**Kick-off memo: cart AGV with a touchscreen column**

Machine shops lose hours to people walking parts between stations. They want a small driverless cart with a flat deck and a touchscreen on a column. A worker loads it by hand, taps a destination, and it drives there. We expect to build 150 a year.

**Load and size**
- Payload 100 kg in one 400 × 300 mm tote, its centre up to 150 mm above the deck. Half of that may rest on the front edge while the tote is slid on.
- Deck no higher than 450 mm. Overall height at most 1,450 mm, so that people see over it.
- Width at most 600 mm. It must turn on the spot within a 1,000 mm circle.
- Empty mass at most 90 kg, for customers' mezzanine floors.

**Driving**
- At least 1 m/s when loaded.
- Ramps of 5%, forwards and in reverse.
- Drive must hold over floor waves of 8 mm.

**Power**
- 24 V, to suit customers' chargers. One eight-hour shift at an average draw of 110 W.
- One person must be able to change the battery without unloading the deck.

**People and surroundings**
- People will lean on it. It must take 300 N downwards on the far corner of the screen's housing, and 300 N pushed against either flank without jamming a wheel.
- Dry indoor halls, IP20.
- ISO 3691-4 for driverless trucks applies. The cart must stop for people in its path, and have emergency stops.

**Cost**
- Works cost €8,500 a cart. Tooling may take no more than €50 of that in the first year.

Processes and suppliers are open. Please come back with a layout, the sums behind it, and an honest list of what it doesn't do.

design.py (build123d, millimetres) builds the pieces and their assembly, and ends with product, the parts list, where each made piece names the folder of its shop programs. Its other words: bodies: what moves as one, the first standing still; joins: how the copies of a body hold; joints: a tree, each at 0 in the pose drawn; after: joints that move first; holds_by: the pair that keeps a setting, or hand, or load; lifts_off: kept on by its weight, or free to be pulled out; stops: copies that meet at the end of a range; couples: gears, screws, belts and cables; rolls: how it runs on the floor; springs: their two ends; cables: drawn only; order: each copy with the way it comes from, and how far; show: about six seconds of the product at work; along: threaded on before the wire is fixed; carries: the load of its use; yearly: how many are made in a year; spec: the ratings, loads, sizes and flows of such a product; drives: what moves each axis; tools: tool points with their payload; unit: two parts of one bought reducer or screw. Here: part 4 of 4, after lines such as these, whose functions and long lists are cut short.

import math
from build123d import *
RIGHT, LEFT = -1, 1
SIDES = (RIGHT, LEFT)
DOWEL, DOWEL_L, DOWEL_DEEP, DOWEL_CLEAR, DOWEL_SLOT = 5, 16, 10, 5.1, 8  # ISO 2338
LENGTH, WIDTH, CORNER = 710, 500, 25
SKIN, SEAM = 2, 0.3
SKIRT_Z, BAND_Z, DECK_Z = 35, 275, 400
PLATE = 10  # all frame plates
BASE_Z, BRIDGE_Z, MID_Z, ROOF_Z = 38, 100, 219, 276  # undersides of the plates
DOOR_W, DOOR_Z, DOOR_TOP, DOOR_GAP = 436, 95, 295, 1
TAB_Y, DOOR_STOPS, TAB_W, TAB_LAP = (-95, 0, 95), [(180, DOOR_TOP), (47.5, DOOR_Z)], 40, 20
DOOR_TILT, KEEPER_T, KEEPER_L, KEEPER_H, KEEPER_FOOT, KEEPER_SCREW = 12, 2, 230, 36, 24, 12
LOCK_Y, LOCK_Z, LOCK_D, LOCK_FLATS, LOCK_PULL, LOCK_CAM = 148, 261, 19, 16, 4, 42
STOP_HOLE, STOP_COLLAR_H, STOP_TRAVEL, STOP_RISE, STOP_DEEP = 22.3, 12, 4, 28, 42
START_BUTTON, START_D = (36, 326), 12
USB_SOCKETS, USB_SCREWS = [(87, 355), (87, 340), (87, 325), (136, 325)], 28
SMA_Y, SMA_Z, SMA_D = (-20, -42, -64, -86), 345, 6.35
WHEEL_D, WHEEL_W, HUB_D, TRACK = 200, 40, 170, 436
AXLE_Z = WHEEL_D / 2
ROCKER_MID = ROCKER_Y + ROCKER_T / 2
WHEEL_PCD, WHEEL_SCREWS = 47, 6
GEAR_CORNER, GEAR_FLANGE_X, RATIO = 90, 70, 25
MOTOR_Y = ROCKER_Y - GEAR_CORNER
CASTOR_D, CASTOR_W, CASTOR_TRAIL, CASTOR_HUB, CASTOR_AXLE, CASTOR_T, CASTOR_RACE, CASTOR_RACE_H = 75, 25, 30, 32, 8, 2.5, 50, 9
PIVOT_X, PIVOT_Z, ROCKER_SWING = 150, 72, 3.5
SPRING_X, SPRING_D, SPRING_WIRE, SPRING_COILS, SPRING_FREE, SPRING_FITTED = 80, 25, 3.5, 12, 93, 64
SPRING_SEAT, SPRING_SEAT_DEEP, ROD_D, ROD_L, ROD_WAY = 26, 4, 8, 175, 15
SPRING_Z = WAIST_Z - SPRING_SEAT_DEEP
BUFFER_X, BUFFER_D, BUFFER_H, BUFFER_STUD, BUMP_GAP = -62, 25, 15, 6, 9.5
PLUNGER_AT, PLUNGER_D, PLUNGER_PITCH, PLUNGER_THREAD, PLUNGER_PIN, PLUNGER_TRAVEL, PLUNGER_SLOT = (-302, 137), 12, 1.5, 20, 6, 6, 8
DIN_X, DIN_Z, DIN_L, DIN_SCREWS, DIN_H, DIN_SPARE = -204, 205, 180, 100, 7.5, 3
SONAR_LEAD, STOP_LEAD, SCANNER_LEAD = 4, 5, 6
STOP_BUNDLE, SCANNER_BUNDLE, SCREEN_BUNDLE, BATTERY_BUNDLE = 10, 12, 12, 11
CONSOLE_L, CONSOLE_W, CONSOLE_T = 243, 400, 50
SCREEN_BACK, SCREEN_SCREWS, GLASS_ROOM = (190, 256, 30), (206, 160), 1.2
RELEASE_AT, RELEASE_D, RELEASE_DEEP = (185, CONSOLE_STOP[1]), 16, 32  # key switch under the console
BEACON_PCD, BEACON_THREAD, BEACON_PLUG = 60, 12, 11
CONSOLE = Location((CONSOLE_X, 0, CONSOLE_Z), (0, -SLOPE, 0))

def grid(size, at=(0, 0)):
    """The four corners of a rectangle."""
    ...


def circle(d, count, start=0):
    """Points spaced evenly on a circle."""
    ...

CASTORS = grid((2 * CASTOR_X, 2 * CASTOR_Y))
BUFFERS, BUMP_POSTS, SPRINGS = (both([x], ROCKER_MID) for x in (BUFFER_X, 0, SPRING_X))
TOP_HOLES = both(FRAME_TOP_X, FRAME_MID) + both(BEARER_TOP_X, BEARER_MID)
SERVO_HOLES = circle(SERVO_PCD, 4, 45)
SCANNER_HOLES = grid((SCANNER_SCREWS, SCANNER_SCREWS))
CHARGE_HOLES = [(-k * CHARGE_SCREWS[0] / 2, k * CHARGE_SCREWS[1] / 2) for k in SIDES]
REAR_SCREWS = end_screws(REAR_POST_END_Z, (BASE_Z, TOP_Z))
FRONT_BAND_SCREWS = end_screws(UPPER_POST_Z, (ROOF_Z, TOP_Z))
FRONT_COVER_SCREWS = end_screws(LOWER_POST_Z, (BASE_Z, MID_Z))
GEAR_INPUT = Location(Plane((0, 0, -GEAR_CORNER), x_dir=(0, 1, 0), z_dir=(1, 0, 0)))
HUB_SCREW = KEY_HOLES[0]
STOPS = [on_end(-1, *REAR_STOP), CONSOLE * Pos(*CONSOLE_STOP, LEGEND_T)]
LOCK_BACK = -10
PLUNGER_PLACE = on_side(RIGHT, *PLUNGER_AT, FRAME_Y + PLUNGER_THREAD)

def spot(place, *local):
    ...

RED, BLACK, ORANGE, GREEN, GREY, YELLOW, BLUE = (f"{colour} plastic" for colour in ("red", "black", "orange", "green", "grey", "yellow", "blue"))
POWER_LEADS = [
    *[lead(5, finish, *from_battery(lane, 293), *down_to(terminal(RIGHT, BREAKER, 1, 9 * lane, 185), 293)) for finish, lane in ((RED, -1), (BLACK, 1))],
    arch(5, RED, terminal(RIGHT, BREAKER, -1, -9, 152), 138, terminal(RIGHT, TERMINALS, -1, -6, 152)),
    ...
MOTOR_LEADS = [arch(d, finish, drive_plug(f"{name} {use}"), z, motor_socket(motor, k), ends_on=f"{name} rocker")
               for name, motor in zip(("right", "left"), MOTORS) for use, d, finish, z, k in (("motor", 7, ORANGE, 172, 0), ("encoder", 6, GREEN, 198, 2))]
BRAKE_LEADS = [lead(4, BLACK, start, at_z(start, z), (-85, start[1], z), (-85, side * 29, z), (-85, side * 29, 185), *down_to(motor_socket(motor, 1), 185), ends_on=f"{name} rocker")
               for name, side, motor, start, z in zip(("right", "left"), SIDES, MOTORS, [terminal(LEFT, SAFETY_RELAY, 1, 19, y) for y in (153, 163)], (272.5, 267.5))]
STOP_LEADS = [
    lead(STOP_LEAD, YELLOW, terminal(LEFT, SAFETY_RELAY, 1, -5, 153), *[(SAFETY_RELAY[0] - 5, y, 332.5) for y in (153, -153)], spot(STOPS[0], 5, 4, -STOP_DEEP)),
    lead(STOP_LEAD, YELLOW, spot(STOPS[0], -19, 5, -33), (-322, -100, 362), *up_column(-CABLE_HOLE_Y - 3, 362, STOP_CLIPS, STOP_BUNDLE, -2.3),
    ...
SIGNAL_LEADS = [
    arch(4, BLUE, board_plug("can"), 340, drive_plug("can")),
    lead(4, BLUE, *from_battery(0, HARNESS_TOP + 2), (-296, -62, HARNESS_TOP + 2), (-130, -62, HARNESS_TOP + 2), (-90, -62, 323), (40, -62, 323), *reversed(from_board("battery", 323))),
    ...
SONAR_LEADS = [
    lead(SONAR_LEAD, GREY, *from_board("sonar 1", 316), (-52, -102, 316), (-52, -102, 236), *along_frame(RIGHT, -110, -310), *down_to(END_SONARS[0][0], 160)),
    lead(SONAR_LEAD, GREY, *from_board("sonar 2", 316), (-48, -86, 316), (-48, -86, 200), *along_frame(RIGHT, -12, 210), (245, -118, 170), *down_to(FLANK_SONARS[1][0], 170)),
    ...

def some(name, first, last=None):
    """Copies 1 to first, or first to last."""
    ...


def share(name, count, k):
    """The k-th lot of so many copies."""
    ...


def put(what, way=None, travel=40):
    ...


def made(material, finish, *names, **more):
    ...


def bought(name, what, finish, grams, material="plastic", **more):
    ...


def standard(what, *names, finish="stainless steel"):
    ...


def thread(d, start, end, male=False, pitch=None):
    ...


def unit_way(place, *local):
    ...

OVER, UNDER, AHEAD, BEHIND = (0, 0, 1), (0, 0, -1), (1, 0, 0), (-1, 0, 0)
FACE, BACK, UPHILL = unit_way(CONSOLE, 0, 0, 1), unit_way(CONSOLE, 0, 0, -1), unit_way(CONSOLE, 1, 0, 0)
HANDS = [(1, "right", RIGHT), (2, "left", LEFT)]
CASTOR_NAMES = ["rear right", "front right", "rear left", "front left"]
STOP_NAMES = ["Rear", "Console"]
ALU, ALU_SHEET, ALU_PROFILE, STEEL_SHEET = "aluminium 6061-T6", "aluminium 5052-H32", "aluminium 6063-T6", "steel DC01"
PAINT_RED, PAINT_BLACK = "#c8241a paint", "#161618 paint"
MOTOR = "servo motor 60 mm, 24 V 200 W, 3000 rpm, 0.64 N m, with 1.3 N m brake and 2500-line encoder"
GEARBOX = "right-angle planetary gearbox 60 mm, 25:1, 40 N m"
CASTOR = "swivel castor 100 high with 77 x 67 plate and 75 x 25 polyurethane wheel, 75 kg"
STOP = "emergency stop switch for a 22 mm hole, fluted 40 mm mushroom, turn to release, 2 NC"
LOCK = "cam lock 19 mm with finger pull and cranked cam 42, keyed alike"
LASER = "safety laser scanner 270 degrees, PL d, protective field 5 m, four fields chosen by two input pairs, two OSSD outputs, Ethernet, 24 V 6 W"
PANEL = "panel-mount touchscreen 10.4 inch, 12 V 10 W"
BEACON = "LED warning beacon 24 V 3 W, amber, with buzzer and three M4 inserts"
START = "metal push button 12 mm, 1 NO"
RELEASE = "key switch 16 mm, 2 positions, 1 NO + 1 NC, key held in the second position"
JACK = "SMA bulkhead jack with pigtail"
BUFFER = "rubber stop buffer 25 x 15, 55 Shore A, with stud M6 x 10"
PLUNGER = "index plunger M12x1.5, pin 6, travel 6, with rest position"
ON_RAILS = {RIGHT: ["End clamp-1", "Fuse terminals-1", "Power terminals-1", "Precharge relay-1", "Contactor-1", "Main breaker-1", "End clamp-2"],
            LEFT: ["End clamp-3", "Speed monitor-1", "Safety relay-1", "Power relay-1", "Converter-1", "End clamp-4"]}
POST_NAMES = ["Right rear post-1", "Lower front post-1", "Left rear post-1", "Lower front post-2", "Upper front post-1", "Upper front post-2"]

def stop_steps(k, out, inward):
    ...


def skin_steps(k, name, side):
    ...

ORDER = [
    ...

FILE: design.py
    *[put(f"@post {k}", OVER, 350) for k in range(1, 5)], put(some("Post screw", 4), UNDER, 25),
    {"group": "scanner", "steps": [put("Scanner bracket-1"), put(["Laser scanner-1", "Scanner window-1"], OVER, 50), put(some("Scanner screw", 4), UNDER, 15)]},
    {"group": "shelf", "steps": [put("Mid plate-1"), put("Scanner lead clip-1", UNDER, 20), put("Clip screw-9", UNDER, 15),
                                 put(some("Bump post", 2) + some("Flank post", 2), UNDER, 20), put(some("Bump post screw", 4), OVER, 25),
                                 *[put([f"Buffer stud-{k}", f"Rocker buffer-{k}"], UNDER, 15) for k in (3, 4)],
                                 put("@scanner", UNDER, 60), put(some("Scanner bracket screw", 4), UNDER, 50)]},
    put("@shelf", OVER, 220), put(some("Mid plate screw", 6), OVER, 25),
    *[put(f"Wheel guard-{k}", (0, side, 0), 115) for k, _, side in HANDS], put(some("Guard screw", 4), OVER, 15),
    put("Slot wall-1", OVER, 160), put("Slot floor-1", OVER, 160), put(some("Wall screw", 2), AHEAD, 20), put(some("Corner screw", 2), OVER, 35), put(some("Deck screw", 2), OVER, 20),
    put("Harness shelf-1", OVER, 120), *[put(share("Harness shelf screw", 2, k), (0, -side, 0), 15) for k, _, side in HANDS],
    {"group": "electronics", "steps": [put("Electronics plate-1"), put(some("Plate nut", 6), UNDER, 10), put(some("Standoff", 4), UNDER, 15),
                                       put(["Computer-1", "Router-1", "Control board-1"], OVER), put(some("Unit screw", 6), OVER, 60), put(some("Board screw", 4), OVER, 15)]},
    {"group": "upper bay", "steps": [put("Slot roof-1"), put("@electronics", OVER), put(some("Plate screw", 4), OVER, 15),
                                     put(some("Deck bearer", 2), OVER), put("@post 5", OVER), put("@post 6", OVER),
                                     put(some("Roof screw", 6), UNDER, 25), put(some("Post screw", 5, 6), UNDER, 25)]},
    put("@upper bay", OVER, 120), *[put(share(piece, count, k), (0, side, 0), 30) for piece, count in (("Bearer dowel", 2), ("Bearer bolt", 4)) for k, _, side in HANDS],
    {"group": "mast", "steps": [put("Top frame-1"), put("Column block-1", OVER), put(some("Upright", 2), OVER), put(some("Foot bolt", 4), UNDER, 65),
                                put("Column block-2", OVER), put(some("Head bolt", 4), OVER, 55),
                                put(some("Stop lead clip", 2) + some("Screen lead clip", 2), AHEAD, 20), put(some("Upright screw", 4), AHEAD, 15)]},
    put("@mast", OVER), put(some("Top frame screw", len(TOP_HOLES)), OVER, 25),
    {"group": "console cover", "steps": [put("Console cover-1"), *[put(share("Cover nut", 2, k), (0, -side, 0), 10) for k, _, side in HANDS],
                                         put("Release key switch-1", BACK, 35), put("Release switch nut-1", FACE, 35)]},
    {"group": "column", "steps": [put("Column shell-1"), put("Console shell-1", FACE, 70), put(some("Knee gusset", 2), UNDER, 60),
                                  put("Beacon bracket-1", (0, RIGHT, 0), 20),
                                  put("Console brace-1", BACK, 20), {"put": some("Console web", 2), "path": [[30 * v for v in UPHILL], [60 * v for v in BACK]]},
                                  put(["Touchscreen-1", "Screen glass-1"], FACE), put(some("Screen screw", 4), BACK, 60), put("Stop legend disc-1", FACE, 10),
                                  *stop_steps(2, FACE, BACK), put("Tip warning-1", BEHIND, 10)]},
    put("@column", BEHIND, 80), put(some("Gusset screw", 4), UNDER, 45), put(some("Column rear screw", 6), BEHIND, 15), put("Column cover-1", AHEAD, 45),
    *[put(share("Column side screw", 2, k), (0, side, 0), 15) for k, _, side in HANDS],
    put(["Beacon base-1", "Beacon dome-1"], OVER, 20), put(some("Beacon screw", 3), UNDER, 20),
    put("@console cover", BACK, 60), *[put(share("Console screw", 2, k), (0, side, 0), 15) for k, _, side in HANDS],
    *[{"group": f"strap {k}", "steps": [put(f"Battery strap-{k}"), put(f"Strap pad-{k}", UNDER, 170)]} for k in (1, 2)],
    {"group": "battery", "steps": [put("Battery tray-1"), put(some("Tray nut", 4), UNDER, 10), put("Battery-1", OVER), put("@strap 1", OVER, 170), put("@strap 2", OVER, 170),
                                   put(some("Strap screw", 4), OVER, 25)]},
    put("@battery", BEHIND, 280), put(some("Tray screw", 2), BEHIND, 20),
    {"group": "plunger", "steps": [put(["Plunger body-1", "Plunger pin-1"]), put("Plunger nut-1", (0, LEFT, 0), 25)]}, put("@plunger", (0, RIGHT, 0), 20),
    {"group": "door", "steps": [put("Door-1"), put(some("Door tab", len(TAB_Y)), AHEAD, 10)]},
    {"group": "rear", "steps": [
        put("Rear surround-1"), put(some("Door stop", 4), AHEAD, 10), *stop_steps(1, BEHIND, AHEAD), put("Start button-1", BEHIND, 25), put("Start button nut-1", AHEAD, 25),
        put(some("USB socket", 4), AHEAD, 10), put(some("Socket screw", 8), BEHIND, 12), put(some("Aerial jack", 4), AHEAD, 15), put(some("Jack nut", 4), BEHIND, 12),
        {"put": ["@door"], "turn": {"at": [-LENGTH / 2, 0, DOOR_Z], "axis": [0, -1, 0], "angle": 10}, "path": [[-4.5, 0, 25], [-40, 0, 0]]},
        put(some("Lock pull", 2), BEHIND, 10), put(some("Lock barrel", 2), BEHIND, 20), put(some("Lock nut", 2), AHEAD, 15), put(some("Lock plug", 2), AHEAD, 25)]},
    put("@rear", BEHIND, 60), put(some("Rear screw", len(REAR_SCREWS)), BEHIND, 15), put("Aerial-1", BEHIND, 12), put("Aerial-2", BEHIND, 12),
    {"group": "front band", "steps": [put("Front band-1"), put("Charging socket-1", BEHIND, 10), put(some("Socket screw", 9, 10), AHEAD, 12)]},
    put("@front band", AHEAD), put("Front cover-1", AHEAD), put(some("Front screw", len(FRONT_BAND_SCREWS + FRONT_COVER_SCREWS)), AHEAD, 15),
    *[step for hand in HANDS for step in skin_steps(*hand)],
    {"put": ["Deck-1"], "path": [[45, 0, 0], [0, 0, 40]]}, put(some("Corner screw", 3, 6), OVER, 35), put(some("Deck screw", 3, 6), OVER, 20),
]

product = {
    "name": "Cart AGV with touchscreen column",
    "yearly": 150,
    "pieces": {
        **made(ALU, "aluminium", "Base plate", "Side frame", "Castor bridge", "Mid plate", "Deck bearer", "Top frame", "Rocker", "Flank rail", "Pivot bracket",
               "Bearing housing", "Bearing spacer", "Inner spacer", "Wheel hub", "Column block", "Spring cap", "Bump post"),
        **made(ALU, "aluminium", "Flank post", folder="bump_post"),
        **made("spring steel", "zinc steel", "Rocker spring"),
        **made(ALU, "black anodised aluminium", "Slot roof"),
        **made(ALU, PAINT_BLACK, "Knee gusset"),
        **made(ALU, "#2a2826 paint", "Deck"),
        **made(ALU_PROFILE, "aluminium", "Right rear post", "Left rear post", "Lower front post", "Upper front post", "Upright"),
        **made(ALU_SHEET, PAINT_RED, "Rear surround", "Front band", "Side band", "Column cover"),
        **made(ALU_SHEET, PAINT_RED, "Door stop", folder="door_tab"),
        **made(ALU_SHEET, PAINT_BLACK, "Front cover", "Side cover", "Door", "Door tab", "Slot wall", "Column shell", "Console shell", "Console brace", "Console web", "Console cover",
               "Beacon bracket"),
        **made(ALU_SHEET, "aluminium", "Side disc", "Electronics plate", "Scanner bracket", "Wheel guard", "Harness shelf"),
        **made(STEEL_SHEET, "zinc steel", "Battery tray", "Battery strap", "Door keeper"),
        **made("steel C45", "blackened steel", "Axle", "Pivot pin"),
        **made("phenolic laminate", "#2a2826 plastic", "Slot floor"),  # grows with heat like the mid plate, and so lies flat under the scan plane
        **made("acrylic", "clear", "Light guide"),
        **made("acrylic", "clear", "Light backing"),  # edge-lighting grade, whose fine particles send the light out through its face
        **made("foam", "clear", "Light tape"),  # double-sided acrylic foam tape
        **made("acetal (POM)", "black plastic", "Sonar holder"),
        **made("acetal (POM)", "white plastic", "Tray rail"),
        **made("rubber", "#e6d82e rubber", "Tyre"),  # polyurethane rubber of 75 Shore A, cured on the hub
        **made("foam", "black rubber", "Strap pad"),  # self-adhesive EPDM sponge, squeezed by 30%
        **made("FR4", "green", "Control board"),

        **standard("ISO10642 M5x20 thread lock", "Mid plate screw", "Roof screw", "Top frame screw"),
        **standard("ISO10642 M5x25 thread lock", "Rail screw"),
        **standard("ISO10642 M6x16 nylon patch", "Deck screw"),
        **standard("ISO10642 M6x20 thread lock", "Post screw", "Bump post screw", "Wheel screw"),
        **standard("ISO10642 M6x30 nylon patch", "Corner screw"),
        **standard("ISO7380 M3x8 thread lock", "Socket screw", "Board screw"),
        **standard("ISO7380 M3x10 thread lock", "Side screw", "Rear screw", "Front screw"),
        **standard("ISO7380 M4x8 thread lock", "Unit screw", "Console screw", "Screen screw", "Scanner screw", "Clip screw", "Harness shelf screw"),
        **standard("ISO7380 M4x10 thread lock", "Drive screw", "Plate screw", "Keeper screw", "Guard screw", "Column rear screw", "Column side screw"),
        **standard("ISO7380 M4x10 nylon patch", "Beacon screw"),
        **standard("ISO7380 M5x8 thread lock", "Strap screw", "DIN rail screw"),
        **standard("ISO7380 M5x10 thread lock", "Scanner bracket screw"),
        **standard("ISO7380 M5x12 thread lock", "Wall screw", "Tray screw"),
        **standard("ISO7380 M5x18 thread lock", "Flank rail screw"),
        **standard("ISO7380 M5x20 thread lock", "Base screw", "Bridge screw"),
        **standard("ISO7380 M6x20 thread lock", "Bracket screw"),
        **standard("ISO7380 M8x12 thread lock", "Castor screw"),
        **standard("ISO4762 M3x12 nylon patch", "Holder screw"),
        **standard("ISO4762 M4x10 thread lock", "Hub clamp screw"),
        **standard("ISO4762 M5x16 thread lock", "Motor screw"),
        **standard("ISO4762 M5x45 thread lock", "Gearbox screw"),
        **standard("ISO4762 M6x40 thread lock", "Gusset screw"),
        **standard("ISO4762 M8x20 thread lock", "Bearer bolt"),
        **standard("ISO4762 M8x50 thread lock", "Head bolt"),
        **standard("ISO4762 M8x60 thread lock", "Foot bolt"),
        **standard("TAPPING 2.2x6.5", "Sonar screw"),
        **standard("TAPPING 3.9x9.5", "Upright screw"),
        **standard("ISO4026 M5x10 thread lock", "Pin set screw"),
        **standard("ISO4035 M12x1.5", "Plunger nut"),
        **standard(f"ROD M{ROD_D}x{ROD_L} thread lock", "Spring rod", finish="zinc steel"),
        **standard(f"ISO4035 M{ROD_D}", "Rod nut", finish="zinc steel"),
        **standard(f"ISO7040 M{ROD_D}", "Spring nut", finish="zinc steel"),
        **standard(f"ISO2338 {DOWEL}x{DOWEL_L}", "Frame dowel", "Bracket dowel", "Bearer dowel", "Post dowel", finish="steel"),
        **standard("CLINCH M4", "Plate nut", "Cover nut"),
        **standard("CLINCH M5", "Tray nut"),
        **standard("STANDOFF M3x10", "Standoff"),
        **standard("BEARING 6005", "Bearing outer ring", "Bearing inner ring", finish="steel"),  # sealed both sides; balls, cage and seals are left out
        **bought("Pivot bush", "flanged composite bush 16 x 18 x 12, flange 24", "tin-plated steel", 6.3, "mild steel strip with sintered bronze and PTFE lining"),
        **bought("Circlip", "shaft circlip DIN 471 25 x 1.2, groove 23.9 x 1.3", "blackened spring steel", 1.8, "spring steel"),
        **bought("Key", "round-ended parallel key 5 x 5 x 25 to DIN 6885", "bright steel", 4.7, "steel C45"),

        **bought("Sonar lead clip", f"nylon cable clip {SONAR_LEAD} mm with M4 eye", BLACK, 0.55, "pa6"),
        **bought("Stop lead clip", f"nylon cable clip {STOP_BUNDLE} mm with M4 eye", BLACK, 0.8, "pa6"),
        **bought("Scanner lead clip", f"nylon cable clip {SCANNER_BUNDLE} mm with M4 eye", BLACK, 0.9, "pa6"),
        **bought("Screen lead clip", f"nylon cable clip {SCREEN_BUNDLE} mm with M4 eye", BLACK, 0.9, "pa6"),
        **bought("Battery lead clip", f"nylon cable clip {BATTERY_BUNDLE} mm with M4 eye", BLACK, 0.9, "pa6"),
        **bought("Rocker buffer", BUFFER, "black rubber", 6.5, "rubber"),
        **bought("Buffer stud", BUFFER, "zinc steel", 8.5, "zinc steel", threads=[thread(BUFFER_STUD, (0, 0, 0), (0, 0, -PLATE), True)]),
        **bought("Plunger body", PLUNGER, "zinc steel", 16, "zinc steel", threads=[thread(PLUNGER_D, (0, 0, -1), (0, 0, -PLUNGER_THREAD), True, PLUNGER_PITCH)]),
        **bought("Plunger pin", PLUNGER, "black", 16, "steel pin, blackened, with a pa6 knob"),

        **bought("Gearbox case", GEARBOX, "aluminium", 1000, "aluminium", threads=[thread(5, (x, y, 0), (x, y, -12)) for x, y in SERVO_HOLES]
                 + [thread(5, spot(GEAR_INPUT, x, y, GEAR_FLANGE_X), spot(GEAR_INPUT, x, y, GEAR_FLANGE_X - 12)) for x, y in SERVO_HOLES]),
        **bought("Gearbox output", GEARBOX, "steel", 500, "steel"),
        **bought("Gearbox input", GEARBOX, "steel", 150, "steel", threads=[thread(4, spot(HUB_SCREW, 0, 0, -3.5), spot(HUB_SCREW, 0, 0, -12))]),
        **bought("Motor stator", MOTOR, "black paint", 700, "steel"),
        **bought("Motor rotor", MOTOR, "steel", 330, "steel"),
        **bought("Motor brake", MOTOR, "dark grey paint", 350, "steel"),
        **bought("Motor encoder", MOTOR, "black plastic", 70),
        **bought("Castor plate", CASTOR, "zinc steel", 153, "zinc steel"),
        **bought("Castor fork", CASTOR, "zinc steel", 194, "zinc steel"),
        **bought("Castor wheel", CASTOR, "grey", 87, "rubber"),
        **bought("Battery", "lithium iron phosphate battery 25.6 V 40 Ah with BMS on CAN, thermistor, fuse, isolator and charging socket", "blue plastic", 9500),
        **bought("DIN rail", f"top-hat rail 35 x 7.5, {DIN_L} long", "zinc steel", 60, "zinc steel"),
        **bought("End clamp", "screw end clamp for top-hat rail 35, 8 wide", "grey plastic", 14, "pa6"),
        **bought("Main breaker", "DC circuit breaker, 2 poles, 40 A, with rail clip", "white plastic", 220),
        **bought("Contactor", "DC contactor 24 V coil, 80 A, with mirror contact and rail clip", "dark grey plastic", 540),
        **bought("Precharge relay", "precharge relay 24 V coil, with 22 ohm resistor and rail clip", "grey plastic", 90),
        **bought("Safety relay", "configurable safety relay 24 V, PL e, 20 terminals for inputs or signal outputs, 4 safe outputs of 2 A with timers, with rail clip", "yellow plastic", 300),
        **bought("Power relay", "latching relay with two 24 V coils, 16 A, with rail clip", "grey plastic", 80),
        **bought("Speed monitor", "safe speed and direction module for the safety relay, two encoder inputs, monitored deceleration (SS1-r), PL d, with rail clip", "yellow plastic", 120),
        **bought("Power terminals", "terminal blocks 10 mm2, 2 poles of 4 ways, 57 A, with rail clip", "grey plastic", 70),
        **bought("Fuse terminals", "fuse terminal blocks, 4 poles, 7.5 A and 15 A, with rail clip", "grey plastic", 70),
        **bought("Converter", "DC-DC converter 24 V to 12 V, 60 W, with rail clip", "dark grey plastic", 220),
        **bought("Servo drive", "two-channel servo drive 24 V, 30 A peak a channel, CAN, logic supply, quick-stop input, bus-ready output, encoder outputs, two-channel safe torque off", "orange paint", 750, "aluminium"),
        **bought("Computer", "fanless navigation computer 12 V 25 W", "dark grey paint", 1100, "aluminium"),
        **bought("Router", "wireless router 12 V 4 W with four aerial outlets", "black paint", 220, "aluminium"),
        **bought("Laser scanner", LASER, "#e0b818 paint", 440, "aluminium", threads=[thread(4, (x, y, 0), (x, y, 8)) for x, y in SCANNER_HOLES]),
        **bought("Scanner window", LASER, "#30100c plastic", 60),
        **bought("Sonar", "ultrasonic ranger 5 V with two 16 mm transducers, I2C bus", "aluminium", 12),
        **bought("Light ring", "self-adhesive LED ring 24 V 2 W", "white plastic", 20),
        **bought("Light strip", "self-adhesive side-view LED strip 24 V 2.5 W, 5 wide, with a corner", "white plastic", 8),
        **bought("Rear stop body", STOP, "#f0b020 plastic", 14, "pa6", threads=[thread(22, (0, 0, -13), (0, 0, -0.5), True, 1.5)]),
        **bought("Console stop body", STOP, "chrome", 30, "zinc", threads=[thread(22, (0, 0, -13), (0, 0, -0.5), True, 1.5)]),
        **bought("Stop button head", STOP, "red plastic", 14, "pa6"),
        **bought("Stop button nut", STOP, "grey plastic", 4, "pa6", threads=[thread(22, (0, 0, -6), (0, 0, 0), pitch=1.5)]),
        **bought("Stop button contacts", STOP, "grey plastic", 28, "pa6"),
        **bought("Stop legend disc", "yellow legend disc for a 22 mm stop button", "#d8d020 plastic", 3),
        **bought("Tip warning", "self-adhesive warning plate 160 x 60, printed: do not pull or lean, cart can tip over", "#d8d020 plastic", 6),
        **bought("Start button", START, "stainless steel", 12, "stainless steel", threads=[thread(START_D, (0, 0, 0), (0, 0, -14), True, 0.75)]),
        **bought("Start button nut", START, "nickel", 1, "brass", threads=[thread(START_D, (0, 0, 0), (0, 0, 2), pitch=0.75)]),
        **bought("Release key switch", RELEASE, "chrome", 28, "zinc", threads=[thread(RELEASE_D, (0, 0, 0), (0, 0, -14), True, 1)]),
        **bought("Release switch nut", RELEASE, "nickel", 3, "brass", threads=[thread(RELEASE_D, (0, 0, 0), (0, 0, 3), pitch=1)]),
        **bought("Charging socket", "XLR panel socket, D size, 3 poles, 16 A, with M3 threads", "black paint", 25, "zinc",
                 threads=[thread(3, (x, y, -SKIN), (x, y, -SKIN - 6)) for x, y in CHARGE_HOLES]),
        **bought("USB socket", "panel-mount USB A socket with lead", "black plastic", 10, threads=[thread(3, (k * USB_SCREWS / 2, 0, -SKIN), (k * USB_SCREWS / 2, 0, -10)) for k in SIDES]),
        **bought("Aerial jack", JACK, "brass", 4, "brass", threads=[thread(SMA_D, (0, 0, -SKIN), (0, 0, 9), True, 0.706)]),
        **bought("Jack nut", JACK, "brass", 0.4, "brass", threads=[thread(SMA_D, (0, 0, 0), (0, 0, 2), pitch=0.706)]),
        **bought("Aerial", "hinged whip aerial 2.4 GHz, SMA", "black plastic", 8, threads=[thread(SMA_D, (0, 0, 3), (0, 0, 9), pitch=0.706)]),
        **bought("Lock barrel", LOCK, "chrome", 18, "zinc", threads=[thread(LOCK_D, (0, 0, LOCK_PULL), (0, 0, LOCK_BACK), True, 1)]),
        **bought("Lock pull", LOCK, "dark grey plastic", 4),
        **bought("Lock nut", LOCK, "zinc steel", 3, "zinc steel", threads=[thread(LOCK_D, (0, 0, 0), (0, 0, 3), pitch=1)]),
        **bought("Lock plug", LOCK, "chrome", 24, "zinc"),
        **bought("Touchscreen", PANEL, "black plastic", 1400, threads=[thread(4, (x, y, 0), (x, y, 9)) for x, y in grid(SCREEN_SCREWS)]),
        **bought("Screen glass", PANEL, "#3c4640 plastic", 170, "glass"),
        **bought("Beacon base", BEACON, "#ece8da plastic", 190, "ABS", threads=[thread(4, (x, y, 0), (x, y, BEACON_THREAD)) for x, y in circle(BEACON_PCD, 3)]),
        **bought("Beacon dome", BEACON, "#e87808 plastic", 70, "PC"),
    },
    "bodies": {
        "frame": ["Base plate-1"],
        **{f"{name} rocker": [f"{piece}-{k}" for piece in ("Rocker", "Bearing housing", "Gearbox case", "Motor stator", "Motor brake", "Motor encoder")]
           + [c for piece in ("Pivot bush", "Bearing outer ring", "Bearing spacer") for c in share(piece, 2, k)]
           + share("Gearbox screw", 4, k) + share("Motor screw", 4, k) for k, name, _ in HANDS},
        **{f"{name} wheel": [f"{piece}-{k}" for piece in ("Wheel hub", "Tyre", "Axle", "Inner spacer", "Circlip", "Key", "Gearbox output")]
           + share("Bearing inner ring", 2, k) + share("Wheel screw", WHEEL_SCREWS, k) for k, name, _ in HANDS},
        **{f"{name} rotor": [f"Motor rotor-{k}", f"Gearbox input-{k}", f"Hub clamp screw-{k}"] for k, name, _ in HANDS},
        **{f"{name} fork": [f"Castor fork-{k}"] for k, name in enumerate(CASTOR_NAMES, 1)},
        **{f"{name} castor": [f"Castor wheel-{k}"] for k, name in enumerate(CASTOR_NAMES, 1)},
        **{f"{name.lower()} stop": [f"Stop button head-{k}"] for k, name in enumerate(STOP_NAMES, 1)},
        "plunger": ["Plunger pin-1"],
        "door": ["Door-1", *some("Door tab", len(TAB_Y)), *[c for piece in ("Lock barrel", "Lock pull", "Lock nut") for c in some(piece, 2)]],
        **{f"{name} lock": [f"Lock plug-{k}"] for k, name, _ in HANDS},
    },
    "joins": [
        ["Console shell-1", "Column shell-1", "weld"],  # TIG, ground flush, as are the console's corners
        ["Beacon bracket-1", "Column shell-1", "weld"],  # TIG fillets round the tab
        *[["Console brace-1", shell, "weld"] for shell in ("Console shell-1", "Column shell-1")],  # TIG: to the console from above, to the cheeks from below
        *[[gusset, sheet, "weld"] for gusset in some("Knee gusset", 2) for sheet in ("Column shell-1", "Console shell-1", "Console brace-1")],  # TIG fillets
        *[[web, sheet, "weld"] for k, web in enumerate(some("Console web", 2), 1) for sheet in ("Console shell-1", "Console brace-1", f"Knee gusset-{k}")],  # TIG, from the front
        *[[tab, "Door-1", "weld"] for tab in some("Door tab", len(TAB_Y))],  # spot welds
        *[[tab, "Rear surround-1", "weld"] for tab in some("Door stop", 4)],  # spot welds
        *[[f"Tyre-{k}", f"Wheel hub-{k}", "overmould"] for k in (1, 2)],
        *[[bush, f"Rocker-{k}", "press"] for k in (1, 2) for bush in share("Pivot bush", 2, k)],
        *[[ring, f"Axle-{k}", "press"] for k in (1, 2) for ring in share("Bearing inner ring", 2, k)],
        *[[dowel, f"{piece}-{k}", "press"] for kind, piece in (("Frame", "Side frame"), ("Bearer", "Side frame"), ("Bracket", "Pivot bracket"))
          for k in (1, 2) for dowel in share(f"{kind} dowel", 2, k)],
        *[[f"Post dowel-{k}", post, "press"] for k, post in enumerate(POST_NAMES, 1)],
        *[[f"Circlip-{k}", f"Axle-{k}", "snap"] for k in (1, 2)],
        *[[f"Motor rotor-{k}", f"Gearbox input-{k}", "clamp"] for k in (1, 2)],
        *[[f"{piece}-{k}", f"Light tape-{k}", "glue"] for k in (1, 2) for piece in ("Side cover", "Light guide", "Side disc", "Light backing")],
        *[[f"Light ring-{k}", f"Light backing-{k}", "glue"] for k in (1, 2)],
        *[[f"Light strip-{k}", f"Side cover-{k}", "glue"] for k in (1, 2)],
        ["Screen glass-1", "Touchscreen-1", "glue"],  # bonded by its maker
        ["Tip warning-1", "Column shell-1", "glue"],
        *[[f"Strap pad-{k}", f"Battery strap-{k}", "glue"] for k in (1, 2)],
        *[[nut, "Battery tray-1", "press"] for nut in some("Tray nut", 4)],
        *[[nut, "Console cover-1", "press"] for nut in some("Cover nut", 4)],
        *[[nut, "Electronics plate-1", "press"] for nut in some("Plate nut", 6) + some("Standoff", 4)],
        *[[device, f"DIN rail-{k}", "clamp"] for k, _, side in HANDS for device in ON_RAILS[side]],  # the devices by their spring clips, the end clamps by their screws
    ],
    "joints": [
        *[joint for _, name, side in HANDS for joint in (
            {"name": f"{name} rocker", "type": "hinge", "on": "frame", "moves": f"{name} rocker", "at": [PIVOT_X, side * ROCKER_MID, PIVOT_Z], "axis": [0, 1, 0],
             "range": [-ROCKER_SWING, ROCKER_SWING]},  # the wheel follows the floor
            {"name": f"{name} wheel", "type": "hinge", "on": f"{name} rocker", "moves": f"{name} wheel", "at": [0, side * TRACK / 2, AXLE_Z], "axis": [0, 1, 0]},
            {"name": f"{name} rotor", "type": "hinge", "on": f"{name} rocker", "moves": f"{name} rotor", "at": [GEAR_FLANGE_X, side * MOTOR_Y, AXLE_Z], "axis": [-side, 0, 0]})],
        *[joint for name, (x, y) in zip(CASTOR_NAMES, CASTORS) for joint in (
            {"name": f"{name} swivel", "type": "hinge", "on": "frame", "moves": f"{name} fork", "at": [x, y, BRIDGE_Z], "axis": [0, 0, 1]},
            {"name": f"{name} castor", "type": "hinge", "on": f"{name} fork", "moves": f"{name} castor", "at": [x - CASTOR_TRAIL, y, CASTOR_D / 2], "axis": [0, 1, 0]})],
        *[{"name": f"{name.lower()} stop", "type": "slide", "on": "frame", "moves": f"{name.lower()} stop", "at": spot(stop, 0, 0, STOP_RISE), "axis": unit_way(stop, 0, 0, -1),
           "range": [0, STOP_TRAVEL], "holds_by": [f"{name} stop body-1", f"Stop button head-{k}"]}  # it latches, and is turned to let go; the turn is left out
          for k, (name, stop) in enumerate(zip(STOP_NAMES, STOPS), 1)],
        {"name": "plunger", "type": "slide", "on": "frame", "moves": "plunger", "at": spot(PLUNGER_PLACE, 0, 0, 0), "axis": [0, RIGHT, 0], "range": [0, PLUNGER_TRAVEL],
         "holds_by": ["Plunger body-1", "Plunger pin-1"]},  # drawn back, it lets the battery tray come right out
        {"name": "door", "type": "hinge", "on": "frame", "moves": "door", "at": [-LENGTH / 2, 0, DOOR_Z], "axis": [0, -1, 0], "range": [0, DOOR_TILT], "lifts_off": True,
         "after": {"right lock": 90, "left lock": 90}, "holds_by": "hand"},  # it has no pin, and rocks on the sill
        *[{"name": f"{name} lock", "type": "hinge", "on": "door", "moves": f"{name} lock", "at": [-LENGTH / 2, side * LOCK_Y, LOCK_Z], "axis": [side, 0, 0], "range": [0, 90],
           "holds_by": [f"Lock barrel-{k}", f"Lock plug-{k}"]} for k, name, side in HANDS],
    ],
    "stops": [stop for k, name, _ in HANDS for stop in (
        {"joint": f"{name} rocker", "at": -ROCKER_SWING, "between": [f"Rocker-{k}", f"Rocker buffer-{k}"]},
        {"joint": f"{name} rocker", "at": ROCKER_SWING, "between": [f"Rocker-{k}", f"Rocker buffer-{k + 2}"]})]
    + [{"joint": "door", "at": 0, "between": ["Door-1", "Door stop-1"]}, {"joint": "door", "at": DOOR_TILT, "between": ["Door tab-1", "Door keeper-1"]}],
    "springs": [{"copy": f"Rocker spring-{k}", "from": ["frame", [*at, SPRING_Z + SPRING_FITTED]], "to": [f"{name} rocker", [*at, SPRING_Z]]} for (k, name, _), at in zip(HANDS, SPRINGS)],
    "couples": [{"follows": f"{name} rotor", "drive": f"{name} wheel", "ratio": RATIO, "between": [f"Gearbox input-{k}", f"Gearbox output-{k}"], "unit": True} for k, name, _ in HANDS],
    # 0.64 N m x 25 x 0.94 = 15 N m; the drive limits the peak to the gearbox's 40 N m; 690 degrees a second is 1.2 m/s
    "drives": [{"joint": f"{name} wheel", "by": [f"Motor stator-{k}", f"Motor rotor-{k}"], "rated": 15, "peak": 40, "speed": 690, "brake": True} for k, name, _ in HANDS],
    "rolls": {"along": [1, 0, 0], "wheels": [[f"{name} wheel", f"Tyre-{k}"] for k, name, _ in HANDS] + [[f"{name} castor", f"Castor wheel-{k}"] for k, name in enumerate(CASTOR_NAMES, 1)]},
    "tools": [{"on": "Deck-1", "at": [0, 0, DECK_Z], "payload_kg": 100}],
    "carries": [{"on": ["Deck-1"], "newtons": 1000}],
    # Supply rails
    #   24 V main: battery (25.6 V, 40 Ah, 60 A peak) > 40 A breaker > power terminals > fuse terminals beside them; 6 mm2 red and black
    #   24 V drives: power terminals > 80 A contactor > servo drive, 2 x 10 A rated, 2 x 27 A peak; 6 mm2 red and black.
    #     The precharge relay bridges the contactor through 22 ohms (1.3 A at most), and has a coil lead of its own from the safety relay
    #   24 V charge, 10 A: charging socket > 15 A fuse terminal; grey 2 x 2.5 mm2
    #   24 V standby: 7.5 A fuse terminal > power relay's contact and on coil, and start button; grey 1 mm2
    #   24 V control, 5 A: power relay > converter, control board and safety relay, which feeds speed monitor, scanner, drive logic, coils and brakes; grey 1 mm2
    #   12 V, 5 A: converter > computer (which feeds the router) and touchscreen; grey pairs
    #   5 V, 1 A and 3.3 V: made on the control board, for its controller and the sonars
    # Stop circuit, all by the safety relay; the speed monitor plugs into its side
    #   11 inputs: both stop buttons in series on two channels, the scanner's two OSSD outputs, the key switch's two contacts and the charging socket's
    #     inhibit pole (yellow leads); the contactor's mirror contact; the drive's bus-ready output; the start button, on one channel;
    #     the control board's run pulses, 18 V or more from a high-side stage, which cease if it or the computer hangs
    #   4 safe outputs: the drive's two safe torque off channels, the contactor (blue leads), and both brakes (0.6 A)
    #   7 signal outputs: quick stop, precharge relay (blue leads), the scanner's two pairs of field inputs (its yellow lead), state to the control board
    #   start: the precharge relay closes alone; the contactor follows once 0.5 s have passed (3 RC is 0.13 s) and the drive reports its bus ready;
    #     then the precharge relay opens, torque comes on and the brakes open
    #   stop: quick stop at once, at 1.2 m/s2; torque, contactor and brakes drop at standstill, and after 1 s at the latest.
    #     The speed monitor watches the stop: they drop at once if a wheel runs faster than a ramp that falls at 1 m/s2 from 0.1 s after the order.
    #     After a stop button, only the wired start button resets it; a welded contactor bars the reset
    #   speed: both encoders' tracks pass from the drive to the speed monitor (green lead), which chooses the scanner's field:
    #     1.5 m ahead up to 1.2 m/s, 0.7 m up to 0.7 m/s, 0.3 m up to 0.3 m/s, and the flanks alone in reverse or on the spot.
    #     More than 1.25 m/s forward, or 0.3 m/s in reverse or on the spot, is a stop; the buzzer sounds in reverse, and the rear sonars watch
    #   pushing: the key switch only asks. The brakes open if the wheels stand, torque is off and both stop buttons are out;
    #     a stop button, 0.5 m/s, contacts that disagree or loss of supply close them again. A switched-off cart stays braked
    # Loads and inputs
    #   motors, encoders: servo drive's channels and encoder inputs; orange and green leads
    #   brakes: the safety relay's safe output and nothing else; black leads
    #   start button: latches the power relay on and resets the safety relay; the control board reads it, and unlatches the relay once the computer is down
    #   servo drive, battery management: CAN from the control board; computer: serial lead from the control board
    #   light rings with their strips, beacon and its buzzer: switched outputs of the control board
    #   sonars: four bus outlets of the control board, two sonars on each
    #   scanner's data, screen's video and touch, USB sockets, router: ports of the computer; aerial jacks: pigtails from the router
    # The leads that no clip holds are laced into bundles and tied to the harness shelf, bearers and frames; ties and lacing are left out
    "cables": POWER_LEADS + MOTOR_LEADS + BRAKE_LEADS + STOP_LEADS + SIGNAL_LEADS + SONAR_LEADS,
    "order": ORDER,
    "show": [
        {"light": True, "seconds": 0.4},
        {"move": {"roll": 900}, "seconds": 3},
        {"move": {"roll": 800, **{f"{name} swivel": 180 for name in CASTOR_NAMES}}, "seconds": 0.9},
        {"move": {"roll": 520}, "seconds": 1.6},
        {"move": {"console stop": STOP_TRAVEL}, "seconds": 0.4},
    ],
    "spec": {"grams": 70000, "size": [None, WIDTH, None], "volts": 24, "watts": 110, "run_hours": 8, "ip": 20,
             "loads": [{"on": "Console shell-1", "newtons": 300, "way": [0, 0, -1], "at": spot(CONSOLE, CONSOLE_L - 10, 10 - CONSOLE_W / 2, 0)}]},  # someone leans on a corner
}
